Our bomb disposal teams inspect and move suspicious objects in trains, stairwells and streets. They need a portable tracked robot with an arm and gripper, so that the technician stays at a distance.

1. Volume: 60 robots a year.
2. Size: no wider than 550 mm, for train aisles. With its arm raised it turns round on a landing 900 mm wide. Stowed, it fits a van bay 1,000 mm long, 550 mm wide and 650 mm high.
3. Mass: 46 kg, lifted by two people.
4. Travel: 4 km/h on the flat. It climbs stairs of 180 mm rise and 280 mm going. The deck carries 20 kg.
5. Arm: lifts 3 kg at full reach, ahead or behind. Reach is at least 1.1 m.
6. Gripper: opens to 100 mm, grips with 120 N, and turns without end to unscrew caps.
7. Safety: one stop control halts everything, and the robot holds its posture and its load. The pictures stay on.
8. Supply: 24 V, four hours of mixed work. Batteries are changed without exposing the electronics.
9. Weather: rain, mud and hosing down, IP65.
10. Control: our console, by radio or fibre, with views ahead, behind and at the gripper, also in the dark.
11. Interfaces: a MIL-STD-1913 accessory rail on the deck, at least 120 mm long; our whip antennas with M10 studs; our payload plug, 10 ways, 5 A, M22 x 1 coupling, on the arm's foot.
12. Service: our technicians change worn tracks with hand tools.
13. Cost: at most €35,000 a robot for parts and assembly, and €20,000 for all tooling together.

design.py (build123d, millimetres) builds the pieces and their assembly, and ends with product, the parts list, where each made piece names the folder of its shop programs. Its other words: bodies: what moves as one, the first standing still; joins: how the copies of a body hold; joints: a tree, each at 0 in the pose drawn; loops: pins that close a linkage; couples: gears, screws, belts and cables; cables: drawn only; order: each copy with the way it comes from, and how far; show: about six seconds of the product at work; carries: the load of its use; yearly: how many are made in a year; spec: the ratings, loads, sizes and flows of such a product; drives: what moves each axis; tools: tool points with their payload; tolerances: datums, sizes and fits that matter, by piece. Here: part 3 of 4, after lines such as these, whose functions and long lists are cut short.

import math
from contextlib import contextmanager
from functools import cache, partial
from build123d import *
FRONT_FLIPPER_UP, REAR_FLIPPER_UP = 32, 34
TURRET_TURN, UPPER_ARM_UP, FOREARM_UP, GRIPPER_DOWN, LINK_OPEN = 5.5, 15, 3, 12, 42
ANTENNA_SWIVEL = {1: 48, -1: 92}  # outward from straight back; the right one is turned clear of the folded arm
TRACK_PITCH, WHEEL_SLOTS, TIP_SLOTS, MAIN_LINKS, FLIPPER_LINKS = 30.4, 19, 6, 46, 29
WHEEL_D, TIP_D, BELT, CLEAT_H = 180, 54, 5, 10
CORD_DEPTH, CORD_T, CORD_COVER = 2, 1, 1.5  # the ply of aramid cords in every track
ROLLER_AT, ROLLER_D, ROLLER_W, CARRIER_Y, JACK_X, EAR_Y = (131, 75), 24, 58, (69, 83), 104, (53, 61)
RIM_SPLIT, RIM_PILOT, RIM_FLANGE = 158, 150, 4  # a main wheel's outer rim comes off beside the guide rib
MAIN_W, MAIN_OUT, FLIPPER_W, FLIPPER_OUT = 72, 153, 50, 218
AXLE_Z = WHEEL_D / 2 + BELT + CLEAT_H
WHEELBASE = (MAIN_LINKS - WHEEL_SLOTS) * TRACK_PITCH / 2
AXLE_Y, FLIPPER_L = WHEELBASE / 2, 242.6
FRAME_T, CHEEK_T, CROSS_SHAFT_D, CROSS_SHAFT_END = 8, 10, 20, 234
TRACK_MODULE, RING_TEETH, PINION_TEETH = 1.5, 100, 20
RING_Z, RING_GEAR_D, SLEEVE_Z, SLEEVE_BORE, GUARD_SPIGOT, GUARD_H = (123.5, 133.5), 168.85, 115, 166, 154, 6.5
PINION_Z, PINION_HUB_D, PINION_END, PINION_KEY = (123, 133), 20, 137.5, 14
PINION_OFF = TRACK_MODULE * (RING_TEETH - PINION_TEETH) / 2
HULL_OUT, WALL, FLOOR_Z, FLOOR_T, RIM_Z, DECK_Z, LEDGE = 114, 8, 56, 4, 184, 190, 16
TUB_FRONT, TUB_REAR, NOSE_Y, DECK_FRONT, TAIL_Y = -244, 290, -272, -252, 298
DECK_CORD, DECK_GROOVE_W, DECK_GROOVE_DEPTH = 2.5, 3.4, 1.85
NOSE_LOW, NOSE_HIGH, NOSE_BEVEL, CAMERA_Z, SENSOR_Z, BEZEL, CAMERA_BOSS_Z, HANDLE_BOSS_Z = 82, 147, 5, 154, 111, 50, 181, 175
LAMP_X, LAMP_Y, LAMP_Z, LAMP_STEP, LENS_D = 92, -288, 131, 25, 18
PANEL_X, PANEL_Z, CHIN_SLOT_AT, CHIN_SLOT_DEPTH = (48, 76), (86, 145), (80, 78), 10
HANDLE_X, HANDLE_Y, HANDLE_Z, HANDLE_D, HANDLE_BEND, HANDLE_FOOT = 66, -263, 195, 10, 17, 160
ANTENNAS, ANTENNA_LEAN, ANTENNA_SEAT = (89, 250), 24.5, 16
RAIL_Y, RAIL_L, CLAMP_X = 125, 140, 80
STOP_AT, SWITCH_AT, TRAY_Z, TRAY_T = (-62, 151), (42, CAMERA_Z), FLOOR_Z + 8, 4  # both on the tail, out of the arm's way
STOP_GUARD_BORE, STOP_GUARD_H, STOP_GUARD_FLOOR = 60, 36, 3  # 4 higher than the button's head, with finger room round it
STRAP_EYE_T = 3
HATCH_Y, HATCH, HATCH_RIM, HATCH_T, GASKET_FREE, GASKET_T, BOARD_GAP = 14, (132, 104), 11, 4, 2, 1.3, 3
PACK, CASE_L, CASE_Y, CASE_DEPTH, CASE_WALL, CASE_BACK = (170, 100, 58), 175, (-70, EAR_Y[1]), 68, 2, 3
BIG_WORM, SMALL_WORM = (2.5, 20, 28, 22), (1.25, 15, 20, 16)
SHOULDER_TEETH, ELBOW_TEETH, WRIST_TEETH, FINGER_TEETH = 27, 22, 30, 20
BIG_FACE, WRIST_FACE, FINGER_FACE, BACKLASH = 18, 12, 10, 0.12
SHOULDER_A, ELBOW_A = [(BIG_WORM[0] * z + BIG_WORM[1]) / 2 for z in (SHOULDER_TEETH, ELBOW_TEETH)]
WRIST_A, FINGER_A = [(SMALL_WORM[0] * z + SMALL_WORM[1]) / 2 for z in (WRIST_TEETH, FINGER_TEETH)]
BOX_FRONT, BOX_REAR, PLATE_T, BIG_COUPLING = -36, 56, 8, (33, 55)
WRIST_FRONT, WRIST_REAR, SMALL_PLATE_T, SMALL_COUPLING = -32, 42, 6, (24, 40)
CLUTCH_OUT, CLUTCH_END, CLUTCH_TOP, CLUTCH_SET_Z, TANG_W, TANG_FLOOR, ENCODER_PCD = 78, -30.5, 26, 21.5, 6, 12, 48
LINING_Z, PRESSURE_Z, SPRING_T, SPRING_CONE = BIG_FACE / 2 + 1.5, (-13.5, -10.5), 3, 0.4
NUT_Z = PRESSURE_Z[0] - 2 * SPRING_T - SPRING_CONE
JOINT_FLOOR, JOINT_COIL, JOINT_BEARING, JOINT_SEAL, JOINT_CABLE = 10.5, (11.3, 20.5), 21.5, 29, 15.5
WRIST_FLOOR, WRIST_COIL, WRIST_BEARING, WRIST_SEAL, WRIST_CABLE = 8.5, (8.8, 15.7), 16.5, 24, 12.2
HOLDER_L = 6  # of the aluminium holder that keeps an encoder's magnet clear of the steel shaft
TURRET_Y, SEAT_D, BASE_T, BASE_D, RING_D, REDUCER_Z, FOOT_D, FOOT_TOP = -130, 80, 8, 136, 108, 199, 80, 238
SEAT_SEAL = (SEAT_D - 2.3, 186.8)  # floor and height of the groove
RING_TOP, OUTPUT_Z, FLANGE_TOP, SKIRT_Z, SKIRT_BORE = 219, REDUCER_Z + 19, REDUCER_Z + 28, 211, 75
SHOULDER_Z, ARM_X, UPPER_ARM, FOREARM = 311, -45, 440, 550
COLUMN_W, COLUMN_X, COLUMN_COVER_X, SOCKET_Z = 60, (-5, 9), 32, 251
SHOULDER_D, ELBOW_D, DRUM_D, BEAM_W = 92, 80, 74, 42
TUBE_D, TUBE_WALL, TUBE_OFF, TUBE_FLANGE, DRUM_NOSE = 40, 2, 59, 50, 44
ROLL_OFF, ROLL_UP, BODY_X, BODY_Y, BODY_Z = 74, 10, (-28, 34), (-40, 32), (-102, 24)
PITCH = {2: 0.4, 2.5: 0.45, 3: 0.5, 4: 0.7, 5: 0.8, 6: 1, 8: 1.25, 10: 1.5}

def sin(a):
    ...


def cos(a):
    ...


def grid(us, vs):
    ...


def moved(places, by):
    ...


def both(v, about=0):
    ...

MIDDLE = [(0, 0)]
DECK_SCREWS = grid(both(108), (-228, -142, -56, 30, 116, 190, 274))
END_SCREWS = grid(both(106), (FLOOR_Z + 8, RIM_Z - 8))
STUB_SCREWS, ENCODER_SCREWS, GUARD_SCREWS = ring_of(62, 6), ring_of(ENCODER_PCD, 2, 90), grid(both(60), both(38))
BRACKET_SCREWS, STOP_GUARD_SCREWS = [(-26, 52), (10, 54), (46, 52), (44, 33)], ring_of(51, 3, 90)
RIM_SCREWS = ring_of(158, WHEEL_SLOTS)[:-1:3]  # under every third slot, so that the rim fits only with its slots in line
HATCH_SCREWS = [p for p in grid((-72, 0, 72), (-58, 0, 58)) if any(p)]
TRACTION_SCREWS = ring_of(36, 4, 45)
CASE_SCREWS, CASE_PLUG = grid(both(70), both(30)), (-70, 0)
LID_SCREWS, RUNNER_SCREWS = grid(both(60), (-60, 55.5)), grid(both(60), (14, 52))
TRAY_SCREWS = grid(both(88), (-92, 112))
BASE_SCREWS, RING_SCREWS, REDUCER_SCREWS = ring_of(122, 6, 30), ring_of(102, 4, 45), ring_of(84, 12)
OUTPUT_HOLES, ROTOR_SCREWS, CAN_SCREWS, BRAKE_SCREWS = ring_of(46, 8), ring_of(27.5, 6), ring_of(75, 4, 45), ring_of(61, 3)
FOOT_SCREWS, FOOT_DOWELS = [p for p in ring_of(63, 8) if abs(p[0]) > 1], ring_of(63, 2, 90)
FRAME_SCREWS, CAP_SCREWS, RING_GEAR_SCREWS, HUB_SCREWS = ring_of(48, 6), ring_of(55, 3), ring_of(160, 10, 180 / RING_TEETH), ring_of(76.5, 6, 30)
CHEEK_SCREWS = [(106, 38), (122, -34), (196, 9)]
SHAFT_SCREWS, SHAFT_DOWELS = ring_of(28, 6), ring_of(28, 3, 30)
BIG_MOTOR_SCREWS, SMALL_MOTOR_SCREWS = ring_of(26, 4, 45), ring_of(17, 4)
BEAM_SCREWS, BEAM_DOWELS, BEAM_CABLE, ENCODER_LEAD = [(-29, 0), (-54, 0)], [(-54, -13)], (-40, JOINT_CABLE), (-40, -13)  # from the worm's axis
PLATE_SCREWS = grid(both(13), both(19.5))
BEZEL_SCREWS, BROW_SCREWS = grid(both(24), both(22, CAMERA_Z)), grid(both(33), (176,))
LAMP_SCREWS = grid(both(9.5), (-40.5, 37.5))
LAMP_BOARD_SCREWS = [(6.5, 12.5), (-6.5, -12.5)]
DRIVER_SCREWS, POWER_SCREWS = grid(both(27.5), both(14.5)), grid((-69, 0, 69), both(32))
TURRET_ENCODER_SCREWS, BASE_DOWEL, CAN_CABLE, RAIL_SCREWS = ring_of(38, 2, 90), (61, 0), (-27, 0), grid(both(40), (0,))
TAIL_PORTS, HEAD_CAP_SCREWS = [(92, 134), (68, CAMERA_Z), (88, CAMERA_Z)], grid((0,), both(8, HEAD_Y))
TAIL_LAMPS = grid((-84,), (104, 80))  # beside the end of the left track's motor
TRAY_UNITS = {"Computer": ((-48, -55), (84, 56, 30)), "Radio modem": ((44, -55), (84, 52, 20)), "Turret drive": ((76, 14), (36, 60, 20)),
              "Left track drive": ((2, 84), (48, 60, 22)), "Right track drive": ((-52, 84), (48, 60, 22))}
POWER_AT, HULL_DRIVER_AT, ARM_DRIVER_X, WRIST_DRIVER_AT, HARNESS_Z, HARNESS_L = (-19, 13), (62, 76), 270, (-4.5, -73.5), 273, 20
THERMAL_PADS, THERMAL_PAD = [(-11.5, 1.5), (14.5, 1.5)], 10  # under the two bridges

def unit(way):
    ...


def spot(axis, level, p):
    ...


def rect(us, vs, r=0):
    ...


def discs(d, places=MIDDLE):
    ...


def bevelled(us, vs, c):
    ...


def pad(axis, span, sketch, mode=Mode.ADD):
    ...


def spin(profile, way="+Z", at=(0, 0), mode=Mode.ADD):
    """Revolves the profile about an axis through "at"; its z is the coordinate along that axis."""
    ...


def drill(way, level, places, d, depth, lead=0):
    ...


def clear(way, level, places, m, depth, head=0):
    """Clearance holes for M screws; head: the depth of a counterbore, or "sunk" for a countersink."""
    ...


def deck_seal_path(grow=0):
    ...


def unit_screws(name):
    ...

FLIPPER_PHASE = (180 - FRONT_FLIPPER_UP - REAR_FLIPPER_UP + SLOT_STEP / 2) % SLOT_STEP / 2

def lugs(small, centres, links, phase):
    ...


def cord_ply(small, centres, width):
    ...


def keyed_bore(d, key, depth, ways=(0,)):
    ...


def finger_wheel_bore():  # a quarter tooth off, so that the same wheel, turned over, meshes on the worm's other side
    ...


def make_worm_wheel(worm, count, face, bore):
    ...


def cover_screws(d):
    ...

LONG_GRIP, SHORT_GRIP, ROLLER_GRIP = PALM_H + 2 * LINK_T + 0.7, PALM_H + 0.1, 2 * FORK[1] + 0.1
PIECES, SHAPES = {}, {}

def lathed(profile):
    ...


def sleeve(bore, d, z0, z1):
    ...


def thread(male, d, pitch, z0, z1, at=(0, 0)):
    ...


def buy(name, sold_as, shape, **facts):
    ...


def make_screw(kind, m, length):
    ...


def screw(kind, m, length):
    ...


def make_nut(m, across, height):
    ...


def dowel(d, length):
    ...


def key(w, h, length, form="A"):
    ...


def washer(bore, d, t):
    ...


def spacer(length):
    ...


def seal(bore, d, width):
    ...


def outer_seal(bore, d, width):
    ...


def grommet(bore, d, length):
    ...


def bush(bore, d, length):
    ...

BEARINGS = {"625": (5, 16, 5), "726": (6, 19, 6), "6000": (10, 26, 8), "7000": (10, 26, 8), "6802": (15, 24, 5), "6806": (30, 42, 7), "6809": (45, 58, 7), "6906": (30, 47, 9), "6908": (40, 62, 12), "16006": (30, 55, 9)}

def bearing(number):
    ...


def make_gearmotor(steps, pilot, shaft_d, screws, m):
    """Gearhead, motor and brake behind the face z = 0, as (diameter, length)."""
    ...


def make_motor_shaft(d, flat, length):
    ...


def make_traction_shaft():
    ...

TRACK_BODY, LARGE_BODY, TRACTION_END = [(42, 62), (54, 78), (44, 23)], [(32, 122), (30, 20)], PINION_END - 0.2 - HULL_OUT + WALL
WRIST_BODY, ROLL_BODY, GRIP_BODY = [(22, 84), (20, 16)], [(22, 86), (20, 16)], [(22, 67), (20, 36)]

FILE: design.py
def gearmotor(name, body, rating, grams):
    size = body[0][0]
    pilot, d, screws, m, shaft = {42: (24, 14, TRACTION_SCREWS, 4, make_traction_shaft), 32: (19, 8, BIG_MOTOR_SCREWS, 3, lambda: make_motor_shaft(8, 3, 20)),
                                  22: (10, 6, SMALL_MOTOR_SCREWS, 2, lambda: make_motor_shaft(6, 2.5, 16))}[size]
    sold = f"geared DC motor {size} mm, 24 V, {rating}"
    return (buy(name, sold, lambda: make_gearmotor(body, pilot, d, screws, m), material="steel", finish="blackened steel", grams=grams,
                threads=[thread(False, m, PITCH[m], 0, -2.5 * m, p) for p in screws]),
            buy(name + " shaft", sold, shaft, material="steel", finish="steel", threads=[thread(False, 3, 0.5, TRACTION_END, TRACTION_END - 10)] if size == 42 else []))


TRACK_MOTOR = gearmotor("Track gearmotor", TRACK_BODY, "brushless 400 W 19 A, 12 to 1, 675 rpm, 5.5 N m, with spring brake and encoder", 1350)
FLIPPER_MOTOR = gearmotor("Flipper gearmotor", LARGE_BODY, "80 W 4.2 A, 66 to 1, 117 rpm, 5.1 N m, with spring brake", 600)
SHOULDER_MOTOR = gearmotor("Shoulder gearmotor", LARGE_BODY, "80 W 4.2 A, 103 to 1, 77 rpm, 7 N m, with spring brake", 600)
ELBOW_MOTOR = gearmotor("Elbow gearmotor", LARGE_BODY, "65 W 3.3 A, 79 to 1, 92 rpm, 4.7 N m, with spring brake", 600)
WRIST_MOTOR = gearmotor("Wrist gearmotor", WRIST_BODY, "30 W 1.6 A, 72 to 1, 140 rpm, 1.5 N m, with spring brake", 195)
ROLL_MOTOR = gearmotor("Roll gearmotor", ROLL_BODY, "20 W 1 A, 128 to 1, 32 rpm, 3.3 N m, with spring brake and multi-turn SSI encoder", 200)
GRIP_MOTOR = gearmotor("Grip gearmotor", GRIP_BODY, "15 W 0.8 A, 326 to 1, 30 rpm, 2.9 N m, with 0.02 N m spring brake, multi-turn encoder and CAN drive, 120 ohm terminator fitted", 210)


def with_holes(profile, way, level, places, d, depth):
    with BuildPart() as part:
        spin(profile)
        drill(way, level, places, d, depth)
    return part.part


def make_brake():
    with BuildPart() as brake:
        spin([(46, 0), (69, 0), (69, 15, 0.5), (46, 15)])
        drill("+Z", 0, BRAKE_SCREWS, 3, 7)
        drill("+Z", 0, [(CAN_CABLE[0] - 2, 0)], 8, 15)
    return brake.part


def make_flipper_encoder():  # rides on its shaft; two sleeves in its holes only keep it from turning
    with BuildPart() as case:
        pad("Z", (0, 8), discs(62) - discs(30.6) - discs(5.1, ENCODER_SCREWS))
    return case.part


def make_thermal_pad():
    with BuildPart() as sheet:
        pad("Z", (0, BOARD_GAP + 0.5), rect(both(THERMAL_PAD / 2), both(THERMAL_PAD / 2)))
    return sheet.part


def make_tray_unit(size):
    with BuildPart() as box:
        pad("Z", (0, 2), rect(both(size[0] / 2), both(size[1] / 2), 2))
        pad("Z", (2, size[2]), rect(both(size[0] / 2), both(size[1] / 2 - 8), 2))
        clear("-Z", 2, grid((0,), both(size[1] / 2 - 4)), 3, 2)
    return box.part


def make_cell_pack():
    with BuildPart() as pack:
        pad("Z", (0, PACK[2]), rect(both(PACK[0] / 2), both(PACK[1] / 2), 8))
    return pack.part


def o_ring(bore):
    with BuildPart() as ring:
        Torus(bore / 2 + 0.75, 0.75)
    return ring.part


def make_deck_seal():
    with BuildPart() as cord:
        path = deck_seal_path().wire()
        with BuildSketch(Plane(path @ 0, z_dir=path % 0)):
            Circle(DECK_CORD / 2)
        sweep(path=path)
    return cord.part


def open_ring(bore, d, t, gap):
    with BuildPart() as clip:
        pad("Z", (0, t), discs(d) - discs(bore) - rect((0, d), both(gap / 2)))
    return clip.part


def make_contact_block():
    with BuildPart() as block:
        pad("Z", (-42, -4), rect(both(15), both(18), 4))
        drill("-Z", -4, MIDDLE, 22, 15)
    return block.part


def make_harness_plug():
    with BuildPart() as plug:
        pad("Z", (0, HARNESS_L), bevelled(both(8), both(4), 1))
    return plug.part


def panel_part(name, sold, profile, length, bore=0, **facts):
    """A fitting that screws into an M10 hole; it stands on z = 0."""
    return buy(name, sold, lambda: lathed([(bore, -length), (10, -length, 0.5), (10, 0), *profile, (bore, profile[-1][1])]), threads=[thread(True, 10, 1.5, 0, -length)], **facts)


STEEL, BLACK = {"material": "steel", "finish": "steel"}, {"material": "PA6", "finish": "black plastic"}
REDUCER = "strain wave reducer, hollow unit 20, 160 to 1, 40 N m, bore 21"
buy("Turret reducer housing", REDUCER, lambda: with_holes([(27, -25.5), (74, -25.5, 0.8), (74, 0), (95, 0), (95, 8), (74, 8), (74, 18, 0.8), (63, 18), (63, 2), (27, 2)], "-Z", 8, REDUCER_SCREWS, 3.5, 8), **STEEL, grams=900)
buy("Turret reducer output", REDUCER, lambda: with_holes([(27, 2.3), (62, 2.3), (62, 19, 0.5), (31, 19), (31, 17), (27, 17)], "-Z", 19, OUTPUT_HOLES, 4, 6), **STEEL, grams=260,
    threads=[thread(False, 4, 0.7, 19, 13, p) for p in OUTPUT_HOLES])
buy("Turret reducer input", REDUCER, lambda: with_holes([(21, -31.5), (34, -31.5), (34, -25.9), (26, -25.9), (26, 20, 0.5), (21, 20)], "+Z", -31.5, ROTOR_SCREWS, 3, 4.5), **STEEL, grams=90,
    threads=[thread(False, 3, 0.5, -31.5, -27, p) for p in ROTOR_SCREWS])
FRAMELESS = "frameless servo motor kit, 70 across, 18 over the windings, bore 40, 24 V 0.7 N m, with Hall sensors"
buy("Turret stator", FRAMELESS, lambda: lathed([(53, -4), (66, -4), (66, 0), (70, 0), (70, 10), (66, 10), (66, 14), (53, 14)]), material="steel", finish="copper", grams=170)
buy("Turret rotor", FRAMELESS, lambda: sleeve(40, 51.8, 0, 10), **STEEL, grams=62)
BRAKE = "slim spring-applied brake 0.7 N m, 24 V 8 W, bore 40, 69 x 15"
buy("Turret brake", BRAKE, make_brake, **STEEL, grams=190, threads=[thread(False, 3, 0.5, 0, 7, p) for p in BRAKE_SCREWS])
buy("Turret brake hub", BRAKE, lambda: sleeve(40, 45.4, 8, 14), **STEEL, grams=18)
TURRET_ENCODER, FLIPPER_ENCODER = "absolute ring encoder 17 bit, 5 V, bore 18, 46 x 8", "absolute hollow-shaft encoder with its own bearings, 17 bit, 5 V, bore 20, 62 x 8"
buy("Turret encoder", TURRET_ENCODER, lambda: with_holes([(28.6, 0), (46, 0), (46, 8), (28.6, 8)], "+Z", 0, TURRET_ENCODER_SCREWS, 3.4, 8), **BLACK, grams=25)
buy("Turret encoder ring", TURRET_ENCODER, lambda: sleeve(18, 28, 0.5, 8), **STEEL, grams=12)
buy("Flipper encoder", FLIPPER_ENCODER, make_flipper_encoder, **BLACK, grams=40)
buy("Flipper encoder ring", FLIPPER_ENCODER, lambda: sleeve(20, 30.4, 0.5, 8), **STEEL, grams=20)
for name, worm, count, face, bore in (("Large worm wheel", BIG_WORM, SHOULDER_TEETH, BIG_FACE, keyed_bore(30, 8, 3.3, (0, 180))), ("Elbow worm wheel", BIG_WORM, ELBOW_TEETH, BIG_FACE, keyed_bore(30, 8, 3.3, (0, 180))),
                                      ("Wrist worm wheel", SMALL_WORM, WRIST_TEETH, WRIST_FACE, keyed_bore(20, 5, 2.3)), ("Finger worm wheel", SMALL_WORM, FINGER_TEETH, FINGER_FACE, finger_wheel_bore())):
    buy(name, f"throated worm wheel CuAl10Ni, module {worm[0]}, {count} teeth, face {face}, hobbed for a single-start worm of pitch diameter {worm[1]}, bore finished to order",
        partial(make_worm_wheel, worm, count, face, bore), material="bronze CuAl10Ni", finish="bronze")
buy("Joint encoder", "absolute magnetic encoder module 14 bit, 5 V, 18 x 3", lambda: sleeve(0, 18, 0, 3), material="FR4", finish="green plastic", grams=2)
buy("Encoder magnet", "MAGNET 6x2.5", lambda: sleeve(0, 6, 0, 2.5))
SLIP_RING = "capsule slip ring 22 mm, 12 ways, 2 A"
buy("Slip ring case", SLIP_RING, lambda: lathed([(8.2, 0), (22, 0), (22, 18), (0, 18), (0, 10), (8.2, 10)]), **BLACK, grams=14)
buy("Slip ring stub", SLIP_RING, lambda: sleeve(0, 8, -10, 9.9), **BLACK, grams=3)
buy("Clutch spring", "disc spring DIN 2093 60 x 30.5 x 3, 4.7 high when free, pressed to 3.4: 13.2 kN",
    lambda: lathed([(30.5, -SPRING_T - SPRING_CONE), (32.5, -SPRING_T - SPRING_CONE), (60, -SPRING_T), (60, 0), (58, 0), (30.5, -SPRING_CONE)]), material="spring steel", finish="blackened steel")

for name, small, centres, width, length in (("Main cord", WHEEL_D, WHEELBASE, MAIN_W, MAIN_LINKS * TRACK_PITCH), ("Flipper cord", TIP_D, FLIPPER_L, FLIPPER_W, FLIPPER_LINKS * TRACK_PITCH)):
    buy(name, f"endless woven aramid belt, rubberised for bonding, {length:.0f} x {width - CORD_COVER} x {CORD_T}, 400 N a mm", partial(cord_ply, small, centres, width), material="aramid fabric", finish="black rubber", flexible=True)
buy("Output screw", "ISO4762 M4x10", lambda: make_screw("Cap", 4, 10), material="alloy steel 12.9", finish="blackened steel")  # eight of 5 kN hold 138 N m
buy("Thermal pad", "self-adhesive gap pad 10 x 10 x 3.5, 5 W/mK", make_thermal_pad, material="silicone", finish="grey plastic")
buy("Gear seal", "O-ring 165 x 1.5, NBR", lambda: o_ring(165), material="rubber NBR", finish="black rubber")
buy("Jack nut", "ISO4032 M8", lambda: make_nut(8, 13, 6.8), material="stainless steel 304", finish="blackened steel")
buy("Thrust washer", "bronze thrust washer 20.2 x 38 x 2.8", lambda: sleeve(20.2, 38, 0, 2.8), material="phosphor bronze", finish="bronze")
buy("Axle circlip", "external circlip DIN 471 40 x 1.75", lambda: open_ring(37.5, 46, 1.75, 5), material="spring steel", finish="blackened steel", flexible=True)
buy("E-clip", "DIN6799 4", lambda: open_ring(4, 9, 0.7, 3.3), flexible=True)
buy("Deck seal", f"O-ring 470 x {DECK_CORD}, NBR, 50 Shore A", make_deck_seal, material="rubber NBR", finish="black rubber")  # soft, as no screw holds the deck across nose and tail
buy("Seat seal", "O-ring 77 x 1.5, NBR", lambda: o_ring(SEAT_SEAL[0]), material="rubber NBR", finish="black rubber")
buy("Button gasket", "panel gasket 22.3 x 29 x 1, NBR", lambda: sleeve(22.3, 29, 0, 1), material="rubber NBR", finish="black rubber")
buy("Cell pack", "lithium-ion pack 7S4P 25.2 V 11 Ah, 30 A, potted IP67, with protection board, thermistor and blind-mate plug", make_cell_pack, material="PVC", finish="blue plastic", grams=1450)
for name, sold, grams in (("Computer", "embedded computer 12 V 15 W with inertial sensor, Ethernet switch and CAN", 280), ("Radio modem", "two-antenna video and data radio modem 12 V 8 W", 150),
                          ("Turret drive", "brushless servo drive 24 V 10 A with brake output, CAN", 70),
                          ("Left track drive", "brushless servo drive 24 V 30 A with brake output, CAN", 130), ("Right track drive", "brushless servo drive 24 V 30 A with brake output, CAN", 130)):
    buy(name, sold, lambda name=name: make_tray_unit(TRAY_UNITS[name][1]), material="aluminium", finish="grey paint", grams=grams)
buy("Drive camera", "wide-angle camera module 12 V 2 W, 32 x 24", lambda: lathed([(0, -27), (31.9, -27), (31.9, -3.2), (20, -3.2), (16, -6), (0, -5)]), **BLACK, grams=40)
buy("Camera window", "sapphire window 39.8 x 3", lambda: sleeve(0, 39.8, -3, 0), material="glass", finish="clear")
buy("Lamp lens", "LED collimator lens 18 mm", lambda: lathed([(9, -7), (17.9, -7), (17.9, -1), (12, -0.3), (0, 0), (0, -4), (9, -4)]), material="acrylic", finish="#d8d8cc plastic")
buy("Light sensor", "sealed light sensor 5 V, 13 mm dome", lambda: lathed([(0, -9), (8.9, -9), (8.9, 0), (13, 0), (13, 1.5), (9, 4), (0, 5)]), material="PC", finish="#b8c0c8 plastic", grams=3)
buy("Speaker", "waterproof speaker 20 mm 8 ohm 1 W", lambda: sleeve(0, 19.9, -7, -2), **BLACK, grams=4)
buy("Microphone", "waterproof microphone capsule 20 mm 5 V", lambda: sleeve(0, 19.9, -7, -2), **BLACK, grams=4)
buy("Stop button", "emergency stop button 22 mm, 40 mm head, twist release", lambda: lathed([(0, -16), (22, -16), (22, 0), (29, 0), (29, 10), (22, 10), (22, 17), (40, 17), (40, 25), (28, 30), (0, 31)]),
    material="PA6", finish="#c0281e plastic", grams=35, threads=[thread(True, 22, 1, 0, -16)])
buy("Stop contact block", "contact block 2 NC 24 V 6 A with M22 mounting nut", make_contact_block, **BLACK, grams=30, threads=[thread(False, 22, 1, -4, -19)])
buy("Main switch", "sealed latching push switch 16 mm, 36 V 5 A, IP67, with its seal", lambda: lathed([(0, -32), (15, -32), (15, -14), (16, -14), (16, 0), (19, 0), (19, 2, 0.5), (13, 2), (13, 3), (0, 3)]),
    material="stainless steel 304", finish="blackened steel", grams=15, threads=[thread(True, 16, 1, 0, -14)])
panel_part("Antenna", "whip antenna 2.4 GHz on a flexible foot, M10 stud", [(21, 0), (20, 30), (23, 30), (23, 44), (19, 44), (18, 54), (21, 54), (21, 60), (12, 60), (11.5, 103), (13, 104), (13, 110), (11, 111), (10, 230), (7, 233)], 7, **BLACK, grams=70)
buy("Pack socket", "blind-mate panel socket 2 ways 30 A, M16, IP67, with its seals", lambda: lathed([(0, -14), (16, -14, 0.5), (16, 0), (22, 0), (22, 3), (18, 3), (18, CASE_DEPTH - PACK[2], 1), (0, CASE_DEPTH - PACK[2])]),
    material="brass", finish="nickel", grams=25, threads=[thread(True, 16, 1, 0, -14)])
buy("Socket nut", "round panel nut M16 x 1", lambda: sleeve(16, 22, -WALL - 4, -WALL), material="brass", finish="nickel", threads=[thread(False, 16, 1, -WALL - 4, -WALL)])
panel_part("Pressure vent", "membrane vent plug M10, IP68", [(15, 0), (15, 4), (12, 6)], 8, **BLACK, grams=2)
panel_part("Tail socket", "sealed circular socket with cap, M10, 8 A", [(16, 0), (16, 3), (13, 3), (13, 5), (15, 5), (15, 11)], 8, material="brass", finish="nickel", grams=14)
panel_part("Camera plug", "sealed circular socket and plug 8 ways, M10", [(21, 0), (21, 2), (18, 2), (18, 4), (14, 6), (14, 11), *[(d, 11 + 4.5 * k + z) for k in range(4) for d, z in ((10.5, 0.5), (10.5, 2), (12.5, 2.5), (12.5, 4.5))], (11, 30), (11, 32)], 5, 6.2,
           material="brass", finish="chrome", grams=22)
buy("Payload socket", "sealed circular socket 10 ways 5 A, M12 rear, M22 front", lambda: lathed([(0, -13), (12, -13), (12, 0), (24, 0), (24, 20), (27, 20), (27, 26), (22, 26), (22, 35), (0, 35)]),
    material="aluminium", finish="#2c3436 paint", grams=35, threads=[thread(True, 12, 1, 0, -13), thread(True, 22, 1, 26, 35)])
buy("Harness plug", "keyed plug and socket, round cable to flat cable, 20 ways 24 V, 3 A a way", make_harness_plug, **BLACK, grams=5)
buy("Panel nut", "round panel nut M12 x 1", lambda: sleeve(12, 17, -11, -8), material="brass", finish="nickel", threads=[thread(False, 12, 1, -11, -8)])
buy("Head lamp", "LED spot module 12 V 3 W, 20 x 26", lambda: lathed([(0, -26), (19.9, -26), (19.9, -0.5), (16, -0.5), (9, -4), (7, -2), (0, -1.5)]), material="aluminium", finish="chrome", grams=15)
buy("Gripper camera", "sealed zoom camera 12 V 2 W, 24 x 68", lambda: lathed([(0, -15), (24.1, -15), (24.1, 22), (21, 24), (21, 36), (14, 40), (14, 53), (10, 53), (10, 50), (0, 50)]), material="aluminium", finish="#23282c paint", grams=55)

# ================================================================ made pieces: material and finish
AL, AL_HARD, ALLOY, GEAR_STEEL, INOX, ACETAL = "aluminium 6061-T6", "aluminium 7075-T6", "alloy steel 42CrMo4", "case-hardening steel 16MnCr5", "stainless steel 303", "acetal (POM)"
OLIVE, DARK, COAL, BRIGHT, GREY = "#5d5f55 paint", "#33383a paint", "#1a1c1e paint", "aluminium", "#8d9499 paint"
for material, finish, names in (
        (AL, DARK, "Hull tub, Deck, Nose, Tail, Stop guard, Antenna foot, Socket cap, Turret base, Turret ring"),
        (AL, COAL, "Lamp housing, Head bracket, Lamp head, Lamp head cap, Battery case, Gear guard, Track carrier"),
        (AL, "#3d403c paint", "Hub cap, Flipper frame"),
        (AL, OLIVE, "Column, Shoulder housing, Shoulder cover, Elbow housing, Elbow cover, Arm motor plate, Elbow motor plate, Elbow flange, Upper arm, Upper arm cover, Forearm drum, Drum cover, Tube end, Wrist motor plate, Wrist housing, Wrist cover, Large worm cap, Small worm cap"),
        (AL, GREY, "Wrist body, Body cover, Roll motor plate, Roll housing, Palm, Palm cap, Gripper nose, Finger, Arm clamp, Deck rail"),
        (AL, BRIGHT, "Bezel, Forearm tube, Worm bracket, Flipper motor plate, Rotor cup, Can cap, Cable tube, Slip ring stay, Roll spindle, Wheel hub, Idler hub, Magnet holder, Cable shield, Wrist shield"),
        (AL_HARD, BRIGHT, "Stub axle, Flipper hub, Column flange, Guide link"), ("aluminium 6061-T4", BRIGHT, "Handle"),
        ("aluminium 5052-H32", COAL, "Sound panel"), ("aluminium 5052-H32", DARK, "Hatch"), ("aluminium 5052-H32", BRIGHT, "Tray"),
        (ALLOY, "blackened steel", "Clutch hub, Clutch nut, Joint shaft, Wrist shaft, Large coupling, Small coupling"),
        (ALLOY, "nickel", "Cross shaft, Ring gear, Track pinion"), (ALLOY, "steel", "Pressure plate"),
        (GEAR_STEEL, "steel", "Large worm, Small worm"),
        (GEAR_STEEL, "blackened steel", "Roll gear, Roll pinion"),
        (INOX, "stainless steel", "Hub washer, Tip axle, Tip spacer, Roller pin, Wrist spacer, Finger shaft, Long pin, Short pin"), ("stainless steel 304", "stainless steel", "Drive link, Strap eye"),
        (ACETAL, "black plastic", "Main wheel, Front wheel, Wheel rim, Track runner, Carrier roller, Tip wheel"), (ACETAL, "#3d403c plastic", "Flipper cheek, Ribbed wheel"), ("phenolic laminate", "brown plastic", "Friction washer"),
        ("ABS", "black plastic", "Battery lid"), ("PA12", COAL, "Camera post"), ("PA12", OLIVE, "Column cover"),
        ("rubber NR", "black rubber", "Main track, Flipper track"), ("rubber NBR", "#3a3434 plastic", "Finger pad"), ("foam", "black rubber", "Hatch gasket"),
        ("FR4", "green plastic", "Power board, Driver board, Lamp board")):
    for name in names.split(", "):
        folder = name.lower().replace(" ", "_")
        PIECES[name], SHAPES[name] = {"folder": folder, "material": material, "finish": finish}, globals()["make_" + folder]
PIECES["Clutch hub"]["threads"], PIECES["Clutch nut"]["threads"] = [thread(True, 30, 1, CLUTCH_END, NUT_Z + 1)], [thread(False, 30, 1, -8.5, 0)]
PIECES["Antenna foot"]["threads"], PIECES["Socket cap"]["threads"] = [thread(True, 12, 1, -11, -2)], [thread(False, 22, 1, 0, 8)]
PIECES["Large worm cap"]["threads"], PIECES["Small worm cap"]["threads"] = [thread(True, 28, 1, 0, 4.5)], [thread(True, 20, 1, 0, 8.5)]
for name, d, a, front, deep in (("Worm bracket", 28, SHOULDER_A, BOX_FRONT, 5), ("Shoulder housing", 28, SHOULDER_A, BOX_FRONT, 5), ("Elbow housing", 28, ELBOW_A, BOX_FRONT, 5), ("Wrist housing", 20, WRIST_A, WRIST_FRONT, 9.5)):
    PIECES[name]["threads"] = [{"male": False, "d": d, "pitch": 1, "from": [front, a, 0], "to": [front + deep, a, 0]}]


# ================================================================ assembly, in its order
# Every screw, worm cap and clutch nut is set with threadlocker, which also seals the threads that pass through a wall; it isn't listed as a join
# "glue" is epoxy on the forearm tube, magnets, motor parts, plugs and pads, and retaining compound on rings and gears.
# The arm's screwed faces are fitted wet with that sealant, round every bore and cable way: both sides of its four motor plates, the tube end on the drum,
#   and the palm to spindle and nose. It keeps water out and carries no load, so it isn't listed as a join
PLACED, BODIES, JOINS, JOINTS, COUPLES, LOOPS, DRIVES, CABLES, STEPS = {}, {"hull": []}, [], [], [], [], [], [], [[]]


def xyz(v):
    return [round(c, 4) for c in v]


class Site:
    """A frame on a body, in which pieces are put in place."""

    def __init__(self, place, body):
        self.place, self.body = place, body

    def __call__(self, local=Pos(), body=None):
        return Site(self.place * local, body or self.body)

    def point(self, *p):
        return xyz((self.place * Pos(*p)).position)

    def way(self, way):
        return xyz((self.place * Pos(unit(way) if isinstance(way, str) else Vector(way))).position - self.place.position)

    def copy(self, piece, local=Pos(), body=None):
        PLACED.setdefault(piece, []).append(self.place * local)
        BODIES.setdefault(body or self.body, []).append(name := f"{piece}-{len(PLACED[piece])}")
        return name

    def step(self, names, way=None, travel=40, **how):
        """way: where they come from, or a list of moves from their place outward."""
        moves = {"path": [self.way(w) for w in way]} if isinstance(way, list) else {"from": self.way(way), "travel": travel} if way else {}
        STEPS[-1].append({"put": names, **moves, **how})

    def put(self, piece, way=None, local=Pos(), body=None, travel=40, join=None, **how):
        self.step([name := self.copy(piece, local, body)], way, travel, **how)
        if join:
            JOINS.append([name, *join])
        return name

    def each(self, piece, way, level, places, travel=30, join=None):
        """Copies whose z points along "way", from where they come."""
        self.step(names := [self.copy(piece, Plane(spot(way, level, p), z_dir=unit(way)).location) for p in places], way, travel)
        JOINS.extend([name, *join] for name in names if join)
        return names

    def screws(self, kind, m, length, way, level, places=MIDDLE, out=None):
        """out: the further move that takes them clear, where they sit in a hollow."""
        self.each(screw(kind, m, length), way, level, places, length + 2)
        if out:
            self.step(STEPS[-1].pop()["put"], [unit(way) * (length + 6), out])

    def unit(self, pieces, bodies, way, local=Pos(), travel=40):
        """The fixed and the moving part of a bought unit."""
        self.step(names := [self.copy(p, local, b) for p, b in zip(pieces, bodies)], way, travel)
        return names

    def bearing(self, number, z, way, shaft_body, housing_body, travel=30):
        return self.unit(bearing(number), (shaft_body, housing_body), way, Pos(0, 0, z), travel)

    @contextmanager
    def group(self, way, travel=60, **how):
        STEPS.append([])
        yield
        steps = STEPS.pop()
        first = steps[0].get("group") or steps[0]["put"][0]
        STEPS[-1].append({"group": first + " group", "steps": steps})
        self.step([f"@{first} group"], way, travel, **how)

    def hinge(self, name, on, span=None, at=(0, 0, 0), axis="+Z", **how):
        JOINTS.append({"name": name, "type": "hinge", "on": on, "moves": name, "at": self.point(*at), "axis": self.way(axis), **({"range": span} if span else {}), **how})

    def angle(self, other):
        """How far the other frame is turned about this one's z."""
        return math.degrees(math.atan2(*[Vector(other.way("+X")).dot(Vector(self.way(w))) for w in ("+Y", "+X")]))


def frame(origin, x, z):
    return Plane(origin, x_dir=x, z_dir=z).location


def pressed(rings, shaft, housing):
    JOINS.extend([ring, seat, "press"] for ring, seat in zip(rings, (shaft, housing)) if seat)


def bonded(rings, shaft, housing):
    JOINS.extend([[rings[0], shaft, "press"], [rings[1], housing, "glue"]])


def drive(joint, motor, rated, peak, speed, brake=True):
    """The drivers' current limits set the peaks."""
    DRIVES.append({"joint": joint, "by": motor, "rated": rated, "peak": peak, "speed": speed, "brake": brake})


class WormDrive:
    """The worm, its bearings and its motor, for a wheel that stands at "phase" in the joint's frame."""

    def __init__(self, joint, name, worm, count, phase):
        self.body, self.fixed, self.large, self.count, self.seat, self.lead = name + " worm", joint.body, worm is not SMALL_WORM, count, worm[3], math.pi * worm[0]
        self.piece, self.number = ("Large worm", "7000") if self.large else ("Small worm", "726")
        self.site = joint(frame((0, (worm[0] * count + worm[1]) / 2, 0), (0, -1, 0), (1, 0, 0)))
        self.turning = self.site(Rot(0, 0, count * (phase - 90)), self.body)
        self.site.hinge(self.body, self.fixed)

    def fit_rear_bearing(self):
        self.rear, _ = self.site.bearing(self.number, self.seat, "-Z", self.body, self.fixed, 80)

    def fit_worm(self, cap=True):
        """The worm is screwed in through the wheel's teeth."""
        self.worm = self.turning.put(self.piece, "-Z", travel=2 * self.seat + 45, lead=round(self.lead, 4), at=self.site.point(0, 0, 0))
        front, _ = self.site.bearing(self.number, -self.seat - BEARINGS[self.number][2], "-Z", self.body, self.fixed)
        JOINS.extend([ring, self.worm, "press" if self.large else "glue"] for ring in (self.rear, front))
        if cap:
            self.site.put("Large worm cap" if self.large else "Small worm cap", "-Z", Pos(0, 0, BOX_FRONT if self.large else WRIST_FRONT))

    def fit_motor(self, motor, travel=30):
        face, m, length, level, screws = (BOX_REAR + PLATE_T, 3, 14, PLATE_T, BIG_MOTOR_SCREWS) if self.large else (WRIST_REAR + SMALL_PLATE_T, 2, 6, 3.5, SMALL_MOTOR_SCREWS)
        back = Pos(0, 0, face) * Rot(180, 0, 0)
        self.motor = [self.site.copy(motor[0], back), self.turning.copy(motor[1], back)]
        self.site.step(self.motor, "+Z", travel)
        self.site(back).screws("Sunk" if self.large else "Cap", m, length, "+Z", level, screws)
        self.turning.put("Large coupling" if self.large else "Small coupling", "-Z", travel=20)
        m, length, flat, span = (4, 5, 2.98, BIG_COUPLING) if self.large else (3, 4, 2.48, SMALL_COUPLING)
        self.turning.screws("Set", m, length, "-X", -flat - length, [(0, span[1] - m - 1)])

    def turns(self, joint, wheel, sense=1):
        COUPLES.append({"follows": self.body, "drive": joint, "ratio": sense * self.count, "between": [self.worm, wheel]})


def fit_driver(plate, wall, travel=40):
    """A driver board over the face z = 0 of a metal wall, which takes the bridges' heat through two pads."""
    plate.each("Thermal pad", "+Z", 0, THERMAL_PADS, travel, (wall, "glue"))
    plate.each(spacer(BOARD_GAP), "+Z", 0, DRIVER_SCREWS, travel)
    plate.put("Driver board", "+Z", Pos(0, 0, BOARD_GAP), travel=travel)
    plate.screws("Cap", 3, 8, "+Z", BOARD_GAP + 1.6, DRIVER_SCREWS)
    return plate(Pos(0, 0, BOARD_GAP))


def fit_track(site, kind, axle, travel):
    """The endless track slides on along the axle, before the wheels' outer halves shut its guide rib in."""
    with axle.group("+Z", travel):
        cord = site.put(kind + " cord")
        belt = site.put(kind + " track", "+Z", travel=MAIN_W + 5, join=(cord, "overmould"))
    return belt


def fit_pin(site, pin, grip):
    site.put(pin, "+Z", travel=grip + 10)
    for z in (grip / 2 + 0.02, -grip / 2 - 0.72):
        site.put("E-clip", "+X", Pos(0, 0, z) * Rot(0, 0, 180), travel=8)


hull = Site(Pos(), "hull")
tub = hull.put("Hull tub")

# ---------------------------------------------------------------- track motors and the packs' sockets
ENDS = {-1: ("front", 180 - FRONT_FLIPPER_UP, FRONT_FLIPPER_UP), 1: ("rear", REAR_FLIPPER_UP, REAR_FLIPPER_UP)}
SIDES = {1: "left", -1: "right"}


def on_axle(side, end, angle, body):
    """z outward along the axle; x at "angle" from rearward toward upward."""
    return hull(frame((0, end * AXLE_Y, AXLE_Z), (0, cos(angle), sin(angle)), (side, 0, 0)), body)


TRACTION, PACKS, STUBS, CROSS_SHAFTS, WORMS = {}, {}, {}, {}, {}
WHEEL_ANGLE = {1: REAR_FLIPPER_UP + FLIPPER_PHASE, -1: 180 - FRONT_FLIPPER_UP - FLIPPER_PHASE}
for side, hand in SIDES.items():
    rear = on_axle(side, 1, 90 - 90 * side, "hull")  # x toward the pinion
    motor = rear(Pos(PINION_OFF, 0, 0))
    pinion = motor(Rot(0, 0, rear.angle(on_axle(side, 1, WHEEL_ANGLE[1], "hull")) * RING_TEETH / PINION_TEETH), hand + " pinion")
    parts = [site.copy(part, Pos(0, 0, HULL_OUT - WALL)) for site, part in zip((motor, pinion), TRACK_MOTOR)]
    motor.step(parts, [(0, 0, -40), (0, 110, 0)])
    motor.screws("Sunk", 4, 16, "+Z", HULL_OUT, TRACTION_SCREWS)
    motor.put(seal(14, 24, 5), "+Z", Pos(0, 0, HULL_OUT - 5), join=(tub, "press"))
    TRACTION[side], PACKS[side] = (rear, motor, pinion, parts), hull(frame((side * HULL_OUT, 0, AXLE_Z), (0, side, 0), (side, 0, 0)))
    PACKS[side].put("Pack socket", "+Z", Pos(*CASE_PLUG))
    PACKS[side].put("Socket nut", [(0, 0, -22), (0, 130, 0)], Pos(*CASE_PLUG))

# ---------------------------------------------------------------- electronics tray
tray = hull(Pos(0, 0, TRAY_Z))
with tray.group("+Z", 140):
    tray_plate = tray.put("Tray")
    for name, (at, _) in TRAY_UNITS.items():
        tray.put(name, "+Z", Pos(*at, TRAY_T))
        tray.screws("Cap", 3, 6, "+Z", TRAY_T + 2, unit_screws(name))
    power = tray(Pos(*POWER_AT, TRAY_T))
    power.each(spacer(4), "+Z", 0, POWER_SCREWS)
    power.put("Power board", "+Z", Pos(0, 0, 4))
    power.each(washer(3.2, 6, 1), "+Z", 5.6, POWER_SCREWS)
    power.screws("Cap", 3, 10, "+Z", 6.6, POWER_SCREWS)
    fit_driver(tray(Pos(*HULL_DRIVER_AT, TRAY_T)), tray_plate)
tray.screws("Cap", 3, 8, "+Z", TRAY_T, TRAY_SCREWS)

# ---------------------------------------------------------------- flipper drives, cross shafts and stub axles
for end, (word, angle, up) in ENDS.items():
    name, level = word + " flippers", 90 + 90 * end
    gear, shaft = on_axle(-end, end, level, "hull")(Pos(0, 0, CLUTCH_OUT)), on_axle(-end, end, angle, name)
    on_axle(end, end, 0, name).hinge(name, "hull", [-50 - up, 160 - up])
    worm = WORMS[name] = WormDrive(gear, name, BIG_WORM, SHOULDER_TEETH, 90)
    clutch, plate = shaft(Pos(0, 0, CLUTCH_OUT)), gear(Pos(0, SHOULDER_A, 0))
    with gear.group([(0, 0, -9), (0, 130, 0)]):
        gear.put("Worm bracket")
        worm.fit_rear_bearing()
        worm.fit_worm()
        with gear.group("+X"):
            plate.put("Flipper motor plate")
            worm.fit_motor(FLIPPER_MOTOR)
        plate.screws("Cap", 4, 14, "+X", BOX_REAR + PLATE_T, PLATE_SCREWS)
        with gear.group("-Y"):  # the clutch runs in the worm's grease, and is set for it
            clutch.put("Clutch hub")
            clutch.put("Friction washer", "-Z", Pos(0, 0, BIG_FACE / 2), travel=50)
            wheel = gear.put("Large worm wheel", "-Z", Rot(0, 0, 90), name, 50)
            clutch.put("Friction washer", "-Z", Pos(0, 0, -LINING_Z))
            clutch.put("Pressure plate", "-Z")
            for k in (0, 1):
                clutch.put("Clutch spring", "-Z", Pos(0, 0, PRESSURE_Z[0] - k * SPRING_T))
            clutch.put("Clutch nut", "-Z", Pos(0, 0, NUT_Z))
    gear.screws("Sunk", 5, 16, "+Z", HULL_OUT - CLUTCH_OUT, BRACKET_SCREWS)
    sensor = on_axle(end, end, 0, "hull")(Pos(0, 0, HULL_OUT - WALL) * Rot(180, 0, 0))
    _, encoder_ring = sensor.unit(("Flipper encoder", "Flipper encoder ring"), ("hull", name), "+Z", travel=20)
    sensor.each(spacer(8.2), "+Z", 0, ENCODER_SCREWS)
    sensor.each(washer(3.2, 9, 0.8), "+Z", 8.2, ENCODER_SCREWS)
    sensor.screws("Cap", 3, 16, "+Z", 9, ENCODER_SCREWS)
    with shaft.group("+Z", 360):
        CROSS_SHAFTS[end] = shaft.put("Cross shaft")
        shaft.put(key(6, 6, 28), "+X", Pos(6.5, 0, CLUTCH_OUT - 3))
    JOINS.append([encoder_ring, CROSS_SHAFTS[end], "glue"])
    clutch.screws("Set", 5, 6, "+Y", 15.98, [(0, CLUTCH_SET_Z)])
    worm.turns(name, wheel, -1)
    drive(name, worm.motor, 80, 120, 26)
    for side in SIDES:
        axle = on_axle(side, end, 0, "hull")
        with axle.group("+Z", 140):
            stub = STUBS[side, end] = axle.put("Stub axle")
            axle.put(bush(20, 26, 20), "-Z", Pos(0, 0, 106.5), join=(stub, "press"))
            axle.put(bush(20, 26, 20), "+Z", Pos(0, 0, 177), join=(stub, "press"))
            axle.put(seal(20, 30, 5), "+Z", Pos(0, 0, 197), join=(stub, "press"))
        axle.screws("Cap", 5, 12, "+Z", 119, STUB_SCREWS)
        JOINS.append([stub, tub, "glue"])  # bedded in sealant

# ---------------------------------------------------------------- track drives, main wheels, batteries and main tracks
WHEELS, RIMS = {}, {}
for side, hand in SIDES.items():
    name, (rear, motor, pinion, track_motor) = hand + " track", TRACTION[side]
    guard = rear.put("Gear guard", "+Z", Pos(0, 0, HULL_OUT), travel=130, join=(tub, "glue"))  # bedded in sealant
    rear.screws("Button", 3, 6, "+Z", HULL_OUT + 2, GUARD_SCREWS)
    rear.put(outer_seal(GUARD_SPIGOT, SLEEVE_BORE, 4), "+Z", Pos(0, 0, HULL_OUT + GUARD_H) * Rot(180, 0, 0), travel=130, join=(guard, "press"))
    pinion.put(key(4, 4, PINION_KEY, "B"), "+X", Pos(3.5, 0, PINION_Z[0] + 0.1 + PINION_KEY / 2), travel=6)
    small_gear = pinion.put("Track pinion", "+Z")
    pinion.put(washer(3.2, 15, 1), "+Z", Pos(0, 0, PINION_END))
    pinion.screws("Cap", 3, 8, "+Z", PINION_END + 1)
    axles = {}
    for end, body in ((1, name), (-1, hand + " front wheel")):
        axle = on_axle(side, end, WHEEL_ANGLE[end], body)
        axle.hinge(body, "hull", at=(0, 0, MAIN_OUT), axis=(0, 0, side))
        axles[end] = axle
        with axle.group("+Z", 130):
            wheel = WHEELS[side, end] = axle.put("Main wheel" if end > 0 else "Front wheel")
            with axle.group("+Z", 70):
                hub = axle.put("Wheel hub")
                for z, way in ((140, "-Z"), (184, "+Z")):
                    pressed(axle.bearing("6908", z, way, "hull", body, 45), STUBS[side, end], hub)
                axle.put(seal(45, 62, 7), "-Z", Pos(0, 0, 132), join=(hub, "press"))
            axle.screws("Button", 4, 12, "-Z", 149, HUB_SCREWS)
            if end > 0:
                axle.put("Gear seal", "-Z", Pos(0, 0, RING_Z[1] - 0.575))
                ring_gear = axle.put("Ring gear", "-Z")
                axle.screws("Button", 3, 16, "-Z", RING_Z[0], RING_GEAR_SCREWS)
        axle.put("Axle circlip", "+Z", Pos(0, 0, 196), "hull", 50)
    motor.hinge(hand + " pinion", "hull", at=(0, 0, 126), axis=(0, 0, side))
    COUPLES.append({"follows": hand + " pinion", "drive": name, "ratio": RING_TEETH / PINION_TEETH, "between": [small_gear, ring_gear]})
    drive(name, track_motor, 25, 39, 810)
    case = PACKS[side]
    with case.group("+Z"):
        case.put("Battery case")
        runner = case(Pos(0, CASE_Y[0], 0) * Rot(0, 0, 180))
        runner.put("Track runner", "+Y")
        runner.screws("Cap", 4, 16, "+Y", 8, RUNNER_SCREWS)
        carrier, jacks = case(Pos(0, 0, MAIN_OUT - HULL_OUT)), grid(both(JACK_X), (0,))
        with carrier.group("+Y", 60):
            carrier.put("Track carrier")
            carrier.screws("Set", 8, 60, "+Y", CARRIER_Y[1], jacks)
            carrier.step([carrier.copy("Jack nut", Pos(x, EAR_Y[1], 0) * Rot(-90, 0, 0)) for x, _ in jacks], "-Y", 50)
            for end, (word, _, _) in ENDS.items():
                pin, body = carrier(Pos(side * end * ROLLER_AT[0], ROLLER_AT[1], 0)), f"{hand} {word} roller"
                pin.hinge(body, "hull", axis=(0, 0, side))
                with pin.group("+Y"):
                    roller = WHEELS[body] = pin.put("Carrier roller", body=body)
                    for half in (pin, pin(Rot(180, 0, 0))):
                        pressed(half.bearing("625", ROLLER_W / 2 - 5, "+Z", "hull", body), None, roller)
                        half.put(washer(5.1, 8, 1), "+Z", Pos(0, 0, ROLLER_W / 2))
                fit_pin(pin, "Roller pin", ROLLER_GRIP)
        carrier.each("Jack nut", "-Y", EAR_Y[0], jacks, 40)
    case.screws("Cap", 5, 10, "+Z", CASE_BACK, CASE_SCREWS)
    case.put("Cell pack", "+Z", Pos(0, 0, CASE_DEPTH - PACK[2]), travel=80)
    case.put("Battery lid", "+Z", Pos(0, 0, CASE_DEPTH))
    case.screws("Button", 4, 10, "+Z", CASE_DEPTH + 3, LID_SCREWS)
    belt = fit_track(on_axle(1, -1, 0, "hull")(Pos(0, 0, side * MAIN_OUT)), "Main", case, 130)
    COUPLES.append({"follows": hand + " front wheel", "drive": name, "between": [WHEELS[side, -1], WHEELS[side, 1]], "belt": belt})
    for end, axle in axles.items():
        RIMS[side, end], body = axle.put("Wheel rim", "+Z", travel=90), f"{hand} {ENDS[end][0]} roller"
        axle.screws("Cap", 4, 12, "+Z", RIM_SPLIT + RIM_FLANGE, RIM_SCREWS)
        COUPLES.append({"follows": body, "drive": axle.body, "between": [WHEELS[body], RIMS[side, end]], "belt": belt})


# ---------------------------------------------------------------- flippers
def fit_tip_wheel(half, body, flipper):
    with half.group("+Z"):
        WHEELS[body] = half.put("Tip wheel", body=body)
        pressed(half.bearing("6000", 8, "+Z", flipper, body), None, WHEELS[body])
    half.put(washer(5.3, 15, 1.2), "+Z", Pos(0, 0, 16))
    half.screws("Button", 5, 10, "+Z", 17.2)


def fit_cheek(side):
    side.put("Flipper cheek", "+Z", Pos(0, 0, FRAME_T / 2))
    side.screws("Cap", 4, 12, "+Z", FRAME_T / 2 + CHEEK_T - 5, CHEEK_SCREWS)


for end, (word, angle, _) in ENDS.items():
    for side, hand in SIDES.items():
        name, tip_name, idler = word + " flippers", f"{hand} {word} tip", f"{hand} {word} ribbed wheel"
        arm = on_axle(side, end, angle, name)
        middle, sense = arm(Pos(0, 0, FLIPPER_OUT)), side * end
        tip = middle(Pos(FLIPPER_L, 0, 0))
        tip_slot = min(lugs(TIP_D, FLIPPER_L, FLIPPER_LINKS, FLIPPER_PHASE - 180), key=lambda p: -p[0])[2]
        wheels, outer = tip(Rot(0, 0, sense * tip_slot)), arm(Rot(0, 0, sense * FLIPPER_PHASE), idler)
        arm.put("Thrust washer", "+Z", Pos(0, 0, 203.1))
        arm.put(key(6, 6, 25), "+X", Pos(5.5, 0, 220), travel=8)
        with arm.group("+Z"):
            hub = arm.put("Flipper hub")
            middle.put("Flipper frame", "+Z")
            middle.screws("Sunk", 5, 16, "+Z", FRAME_T / 2, FRAME_SCREWS)
            tip.screws("Set", 5, 25, "-X", -31)
            tip.put("Tip axle", "-Z")
            tip.put("Tip spacer", "+Z")
            fit_tip_wheel(wheels(Rot(180, 0, 0)), tip_name + " inner wheel", name)
            fit_cheek(middle(Rot(180, 0, 0)))
            with outer.group("+Z"):
                idler_hub = outer.put("Idler hub")
                pressed(outer.bearing("6906", 225, "+Z", name, idler), hub, idler_hub)
        arm.put("Hub washer", "+Z", Pos(0, 0, CROSS_SHAFT_END))
        arm.screws("Sunk", 6, 16, "+Z", CROSS_SHAFT_END + 4.5)
        belt = fit_track(middle(Rot(90 - 90 * sense, 0, 0)), "Flipper", arm, 60)  # the tip axle, drawn 3 back, gives 6 of slack for this
        WHEELS[idler] = outer.put("Ribbed wheel", "+Z")
        outer.put("Hub cap", "+Z")
        outer.screws("Sunk", 3, 16, "+Z", 243, CAP_SCREWS)
        fit_tip_wheel(wheels, tip_name + " wheel", name)
        fit_cheek(middle)
        for body in (tip_name + " wheel", tip_name + " inner wheel"):
            tip.hinge(body, name, axis=(0, 0, side))
        outer.hinge(idler, name, at=(0, 0, 230), axis=(0, 0, side))
        main = hand + (" track" if end > 0 else " front wheel")
        for follows, leads, wheel in ((tip_name + " inner wheel", main, RIMS[side, end]), (idler, tip_name + " inner wheel", WHEELS[tip_name + " inner wheel"]), (tip_name + " wheel", idler, WHEELS[idler])):
            COUPLES.append({"follows": follows, "drive": leads, "between": [WHEELS[follows], wheel], "belt": belt})

# ---------------------------------------------------------------- nose, tail and deck
nose, tail = hull(frame((0, NOSE_Y, 0), (1, 0, 0), (0, -1, 0))), hull(frame((0, TAIL_Y, 0), (-1, 0, 0), (0, 1, 0)))


def fit_camera(face, panel):
    eye = face(Pos(0, CAMERA_Z, 0))
    eye.put("Drive camera", "+Z", join=(panel, "glue"))
    eye.put("Camera window", "+Z", join=(panel, "glue"))
    eye.put("Bezel", "+Z")
    face.screws("Cap", 2.5, 6, "+Z", 2, BEZEL_SCREWS)


with hull.group("-Y"):
    nose_block = hull.put("Nose")
    hull.put("Handle", "+Z", Pos(0, HANDLE_Y, HANDLE_FOOT))
    hull.screws("Cap", 4, 16, "+Y", TUB_FRONT - 6, grid(both(HANDLE_X), (HANDLE_FOOT + 7,)))  # fitted wet with sealant, which also fills the slots round the legs
    fit_camera(nose, nose_block)
    hull.screws("Cap", 3, 6, "-Y", DECK_FRONT - 3, BROW_SCREWS)  # they shut the threads for a camera guard
    nose.put("Light sensor", "+Z", Pos(0, SENSOR_Z, 0), join=(nose_block, "glue"))
    for side, piece in ((-1, "Speaker"), (1, "Microphone")):
        panel = nose(Pos(side * sum(PANEL_X) / 2, sum(PANEL_Z) / 2, 0))
        panel.put(piece, "+Z", join=(nose_block, "glue"))
        panel.put("Sound panel", "+Z", Pos(0, 0, -1.5), join=(nose_block, "glue"))

hull.screws("Cap", 5, 12, "-Y", TUB_FRONT - 5, END_SCREWS)
for side in SIDES:
    lamp = nose(Pos(side * LAMP_X, LAMP_Z, 0))
    with lamp.group("+Z"):
        lamp_case = lamp.put("Lamp housing")
        lamp.each("Lamp lens", "+Z", NOSE_Y - LAMP_Y, grid((0,), (-LAMP_STEP, 0, LAMP_STEP)), join=(lamp_case, "glue"))
        lamp.put("Lamp board", "-Z", Pos(0, 0, 5.4))
        lamp.screws("Cap", 2, 5, "-Z", 5.4, LAMP_BOARD_SCREWS)
    JOINS.append([lamp_case, nose_block, "glue"])  # bedded in sealant
    lamp.screws("Cap", 3, 14, "+Z", NOSE_Y - LAMP_Y - 7, LAMP_SCREWS)
with hull.group("+Y"):
    fit_camera(tail, tail_plate := hull.put("Tail"))
    hull.each("Pressure vent", "+Y", TAIL_Y, TAIL_PORTS[:1])
    hull.each("Tail socket", "+Y", TAIL_Y, TAIL_PORTS[1:])
    hull.each("Head lamp", "+Y", TAIL_Y, TAIL_LAMPS, join=(tail_plate, "glue"))
    stop, switch = [tail(Pos(-x, z, 0)) for x, z in (STOP_AT, SWITCH_AT)]
    stop.put("Stop guard", "+Z")
    stop.screws("Cap", 4, 10, "+Z", STOP_GUARD_FLOOR, STOP_GUARD_SCREWS)
    stop.put("Button gasket", "+Z")
    stop.put("Stop button", "+Z", Pos(0, 0, 0.8))
    stop.put("Stop contact block", "-Z")
    switch.put("Main switch", "+Z")
    switch.put("Socket nut", "-Z")
hull.screws("Sunk", 5, 14, "+Y", TAIL_Y, END_SCREWS[::2])
for x, z in END_SCREWS[1::2]:
    tail.put("Strap eye", "+Z", Pos(x, z, 0))
hull.screws("Sunk", 5, 16, "+Y", TAIL_Y + STRAP_EYE_T, END_SCREWS[1::2])
JOINS += [[piece, tub, "glue"] for piece in (nose_block, tail_plate)]  # bedded in sealant
FEET = {side: hull(Pos(side * ANTENNAS[0], ANTENNAS[1], DECK_Z) * Rot(0, 0, -side * ANTENNA_SWIVEL[side])) for side in SIDES}
with hull.group("+Z"):
    deck = hull.put("Deck")
    hull.put("Deck seal", "-Z", Pos(0, 0, RIM_Z + DECK_GROOVE_DEPTH - DECK_CORD / 2))
    hull.put("Deck rail", "+Z", Pos(0, RAIL_Y, DECK_Z))
    hull.screws("Cap", 4, 8, "+Z", DECK_Z + 2.6, moved(RAIL_SCREWS, (0, RAIL_Y)))
    hull.put(dowel(4, 14), "+Z", Pos(BASE_DOWEL[0], TURRET_Y, RIM_Z), join=(deck, "press"))
    for foot in FEET.values():
        foot.put("Antenna foot", "+Z", join=(deck, "glue"))  # bedded in sealant
        foot.put("Panel nut", "-Z", Pos(0, 0, 2))
hull.screws("Sunk", 4, 14, "+Z", DECK_Z, DECK_SCREWS)
hatch = hull(Pos(0, HATCH_Y, DECK_Z))
hatch.put("Hatch gasket", "+Z")
hatch.put("Hatch", "+Z", Pos(0, 0, GASKET_T))
hatch.screws("Button", 4, 10, "+Z", GASKET_T + HATCH_T, HATCH_SCREWS)

# ---------------------------------------------------------------- turret
base = hull(Pos(0, TURRET_Y, 0))
turret, spinning = base(Rot(0, 0, TURRET_TURN), "turret"), base(body="turret rotor")
base.hinge("turret", "hull", [-170 - TURRET_TURN, 170 - TURRET_TURN], (0, 0, REDUCER_Z))
base.hinge("turret rotor", "hull", at=(0, 0, 160))
with base.group("+Z", 100):
    can = base.put("Turret base")
    base.put("Seat seal", local=Pos(0, 0, SEAT_SEAL[1]), in_place="opened")  # stretched and rolled into its groove
    reducer = [site.copy("Turret reducer " + part, Pos(0, 0, REDUCER_Z)) for site, part in ((base, "housing"), (turret, "output"), (spinning, "input"))]
    base.step(reducer, "+Z")
    base.screws("Cap", 3, 12, "+Z", REDUCER_Z + 8, REDUCER_SCREWS)
    turret_ring = base.put("Turret ring", "+Z", join=(can, "glue"))  # bedded in sealant
    base.screws("Sunk", 3, 14, "-Z", DECK_Z, RING_SCREWS)
    base.put(seal(FOOT_D, 100, 7), "+Z", Pos(0, 0, RING_TOP) * Rot(180, 0, 0), join=(turret_ring, "press"))
    cup = spinning.put("Rotor cup", "-Z", travel=60)
    spinning.screws("Cap", 3, 8, "-Z", 163.5, ROTOR_SCREWS)
    turret_motor = base.unit(("Turret stator", "Turret rotor"), ("hull", "turret rotor"), "-Z", Pos(0, 0, 150), 50)
    with base.group("-Z"):
        can_cap = base.put("Can cap")
        base.each(grommet(7.4, 9, 6), "+Z", 122, [CAN_CABLE], join=(can_cap, "press"))
        _, brake_hub = base.unit(("Turret brake", "Turret brake hub"), ("hull", "turret rotor"), "+Z", Pos(0, 0, 128))
        base.screws("Cap", 3, 12, "-Z", 122, BRAKE_SCREWS)
    base.screws("Cap", 2.5, 10, "-Z", 122, CAN_SCREWS)
    with turret.group("+Z", 130):
        column_flange = turret.put("Column flange")
        cable_tube = turret.put("Cable tube", "+Z", travel=130, join=(column_flange, "press"))
        turret.each(grommet(11.5, 14, 8), "-Z", 119, MIDDLE, join=(cable_tube, "press"))
        turret.each(dowel(4, 12), "+Z", FLANGE_TOP - 7, FOOT_DOWELS, join=(column_flange, "press"))
    turret.each("Output screw", "+Z", FLANGE_TOP - 4.5, OUTPUT_HOLES)
    with turret.group("+Z"):
        column = turret.put("Column")
        turret.each(dowel(4, 12), "-X", ARM_X + 43, moved(SHAFT_DOWELS, (0, SHOULDER_Z)), join=(column, "press"))
    turret.screws("Cap", 5, 14, "+Z", FOOT_TOP - 5, FOOT_SCREWS)
    _, encoder_ring = base.unit(("Turret encoder", "Turret encoder ring"), ("hull", "turret"), "-Z", Pos(0, 0, 122) * Rot(180, 0, 0))
    base.screws("Cap", 3, 12, "-Z", 114, TURRET_ENCODER_SCREWS)
JOINS += [[turret_motor[0], can, "glue"], [turret_motor[1], cup, "glue"], [brake_hub, cup, "glue"], [encoder_ring, cable_tube, "glue"]]
COUPLES.append({"follows": "turret rotor", "drive": "turret", "ratio": -160, "between": [reducer[2], reducer[1]], "unit": True})
drive("turret", turret_motor, 40, 92, 30)
base.screws("Cap", 5, 14, "+Z", DECK_Z + BASE_T, BASE_SCREWS)
for side in SIDES:
    clamp = base(Pos(side * CLAMP_X, 0, DECK_Z) * Rot(0, 0, 90 + 90 * side))
    clamp.put("Arm clamp", "+Z")
    clamp.screws("Cap", 5, 14, "+Z", BASE_T)


# ---------------------------------------------------------------- shoulder, upper arm, elbow and forearm
def worm_joint(name, joint, link, worm, count, pieces, sense):
    """A housing in "joint" with its worm, and the shaft with its wheel, which belong to "link"."""
    large, (housing, wheel, cover, holes) = worm is BIG_WORM, pieces
    gearing = WORMS[name] = WormDrive(joint, name, worm, count, joint.angle(link))
    outer, inner, z_outer, z_inner, z_magnet, lip, end = ("6809", "16006", JOINT_BEARING, -19, -10, (45, 55, JOINT_SEAL), -23) if large else ("6806", "6802", WRIST_BEARING, -13, -13, (30, 40, WRIST_SEAL), -28)
    case = joint.put(housing)
    rings = joint.bearing(outer, z_outer, "-Z", link.body, joint.body, 60)
    gearing.fit_rear_bearing()
    with joint.group("-Z", 70):
        shaft = link.put("Joint shaft" if large else "Wrist shaft")
        link.put("Cable shield" if large else "Wrist shield", "-Z")
        for turn in (0, 180) if large else (0,):
            link(Rot(0, 0, turn)).put(key(8, 7, BIG_FACE, "B") if large else key(5, 5, WRIST_FACE, "B"), "+X", Pos(11 if large else 7, 0, 0))
        wheel = link.put(wheel, "-Z")
        link.put(washer(30.1, 37, 1) if large else "Wrist spacer", "-Z", Pos(0, 0, -10 if large else 0))
        holder = link.put("Magnet holder", "-Z", Pos(0, 0, z_magnet), join=(shaft, "glue"))
        link.put("Encoder magnet", "-Z", Pos(0, 0, z_magnet - HOLDER_L), join=(holder, "glue"))
    joint.put(seal(*lip[:2], 4), "+Z", Pos(0, 0, lip[2]), join=(case, "press"))  # after the shaft, which is pressed in against a sleeve under the bearing's inner ring
    with joint.group("-Z"):
        lid = joint.put(cover, join=(case, "glue"))
        joint.put("Joint encoder", "+Z", Pos(0, 0, z_magnet - HOLDER_L - 5), join=(lid, "glue"))
        far = joint.bearing(inner, z_inner, "+Z", link.body, joint.body)
        pressed(far, None, lid) if large else bonded(far, shaft, lid)
    joint.screws("Sunk", 3, 10 if large else 8, "-Z", end, holes)
    pressed(rings, shaft, case)
    gearing.fit_worm()
    gearing.turns(name, wheel, sense)
    return gearing


def fit_plate(piece, site, level=BOX_REAR, thick=PLATE_T):
    plate = site.put(piece)
    for way, bore, d in ((BEAM_CABLE, 8.6, 10.2), (ENCODER_LEAD, 3, 5)):
        site.each(grommet(bore, d, thick), "+X", level, [way], join=(plate, "press"))
    return plate


column_top = turret(frame((ARM_X, 0, SHOULDER_Z), (0, 1, 0), (1, 0, 0)))
shoulder = column_top(Rot(0, 0, UPPER_ARM_UP), "shoulder")
elbow = shoulder(Pos(UPPER_ARM, 0, 0) * Rot(0, 180, 0))
forearm = elbow(Rot(0, 0, UPPER_ARM_UP + FOREARM_UP), "elbow")
wrist = forearm(Pos(FOREARM, -WRIST_A, TUBE_OFF) * Rot(0, 180, 0))
wrist_link = wrist(Rot(0, 0, 90 + FOREARM_UP + GRIPPER_DOWN), "wrist")
body = wrist_link(frame((ROLL_UP, 0, ROLL_OFF), (0, 0, 1), (0, 1, 0)))
rolling = body(body="roll")
shoulder.hinge("shoulder", "turret", [-11 - UPPER_ARM_UP, 199 - UPPER_ARM_UP])
elbow.hinge("elbow", "shoulder", [0, 300], after={"shoulder": 90 - UPPER_ARM_UP})  # the last part of its swing needs the upper arm raised
wrist.hinge("wrist", "elbow", [-90 - FOREARM_UP - GRIPPER_DOWN, 90 - FOREARM_UP - GRIPPER_DOWN])
body.hinge("roll", "wrist", at=(0, 0, 56))

with shoulder.group("-Z"):
    gearing = worm_joint("shoulder", shoulder, column_top, BIG_WORM, SHOULDER_TEETH, ("Shoulder housing", "Large worm wheel", "Shoulder cover", cover_screws(SHOULDER_D)), -1)
    shoulder.each(dowel(4, 20), "+X", BOX_REAR - 6, moved(BEAM_DOWELS, (SHOULDER_A, 0)), join=("Shoulder housing-1", "press"))
column_top.screws("Cap", 5, 25, "+Z", COLUMN_X[1] - ARM_X, SHAFT_SCREWS)
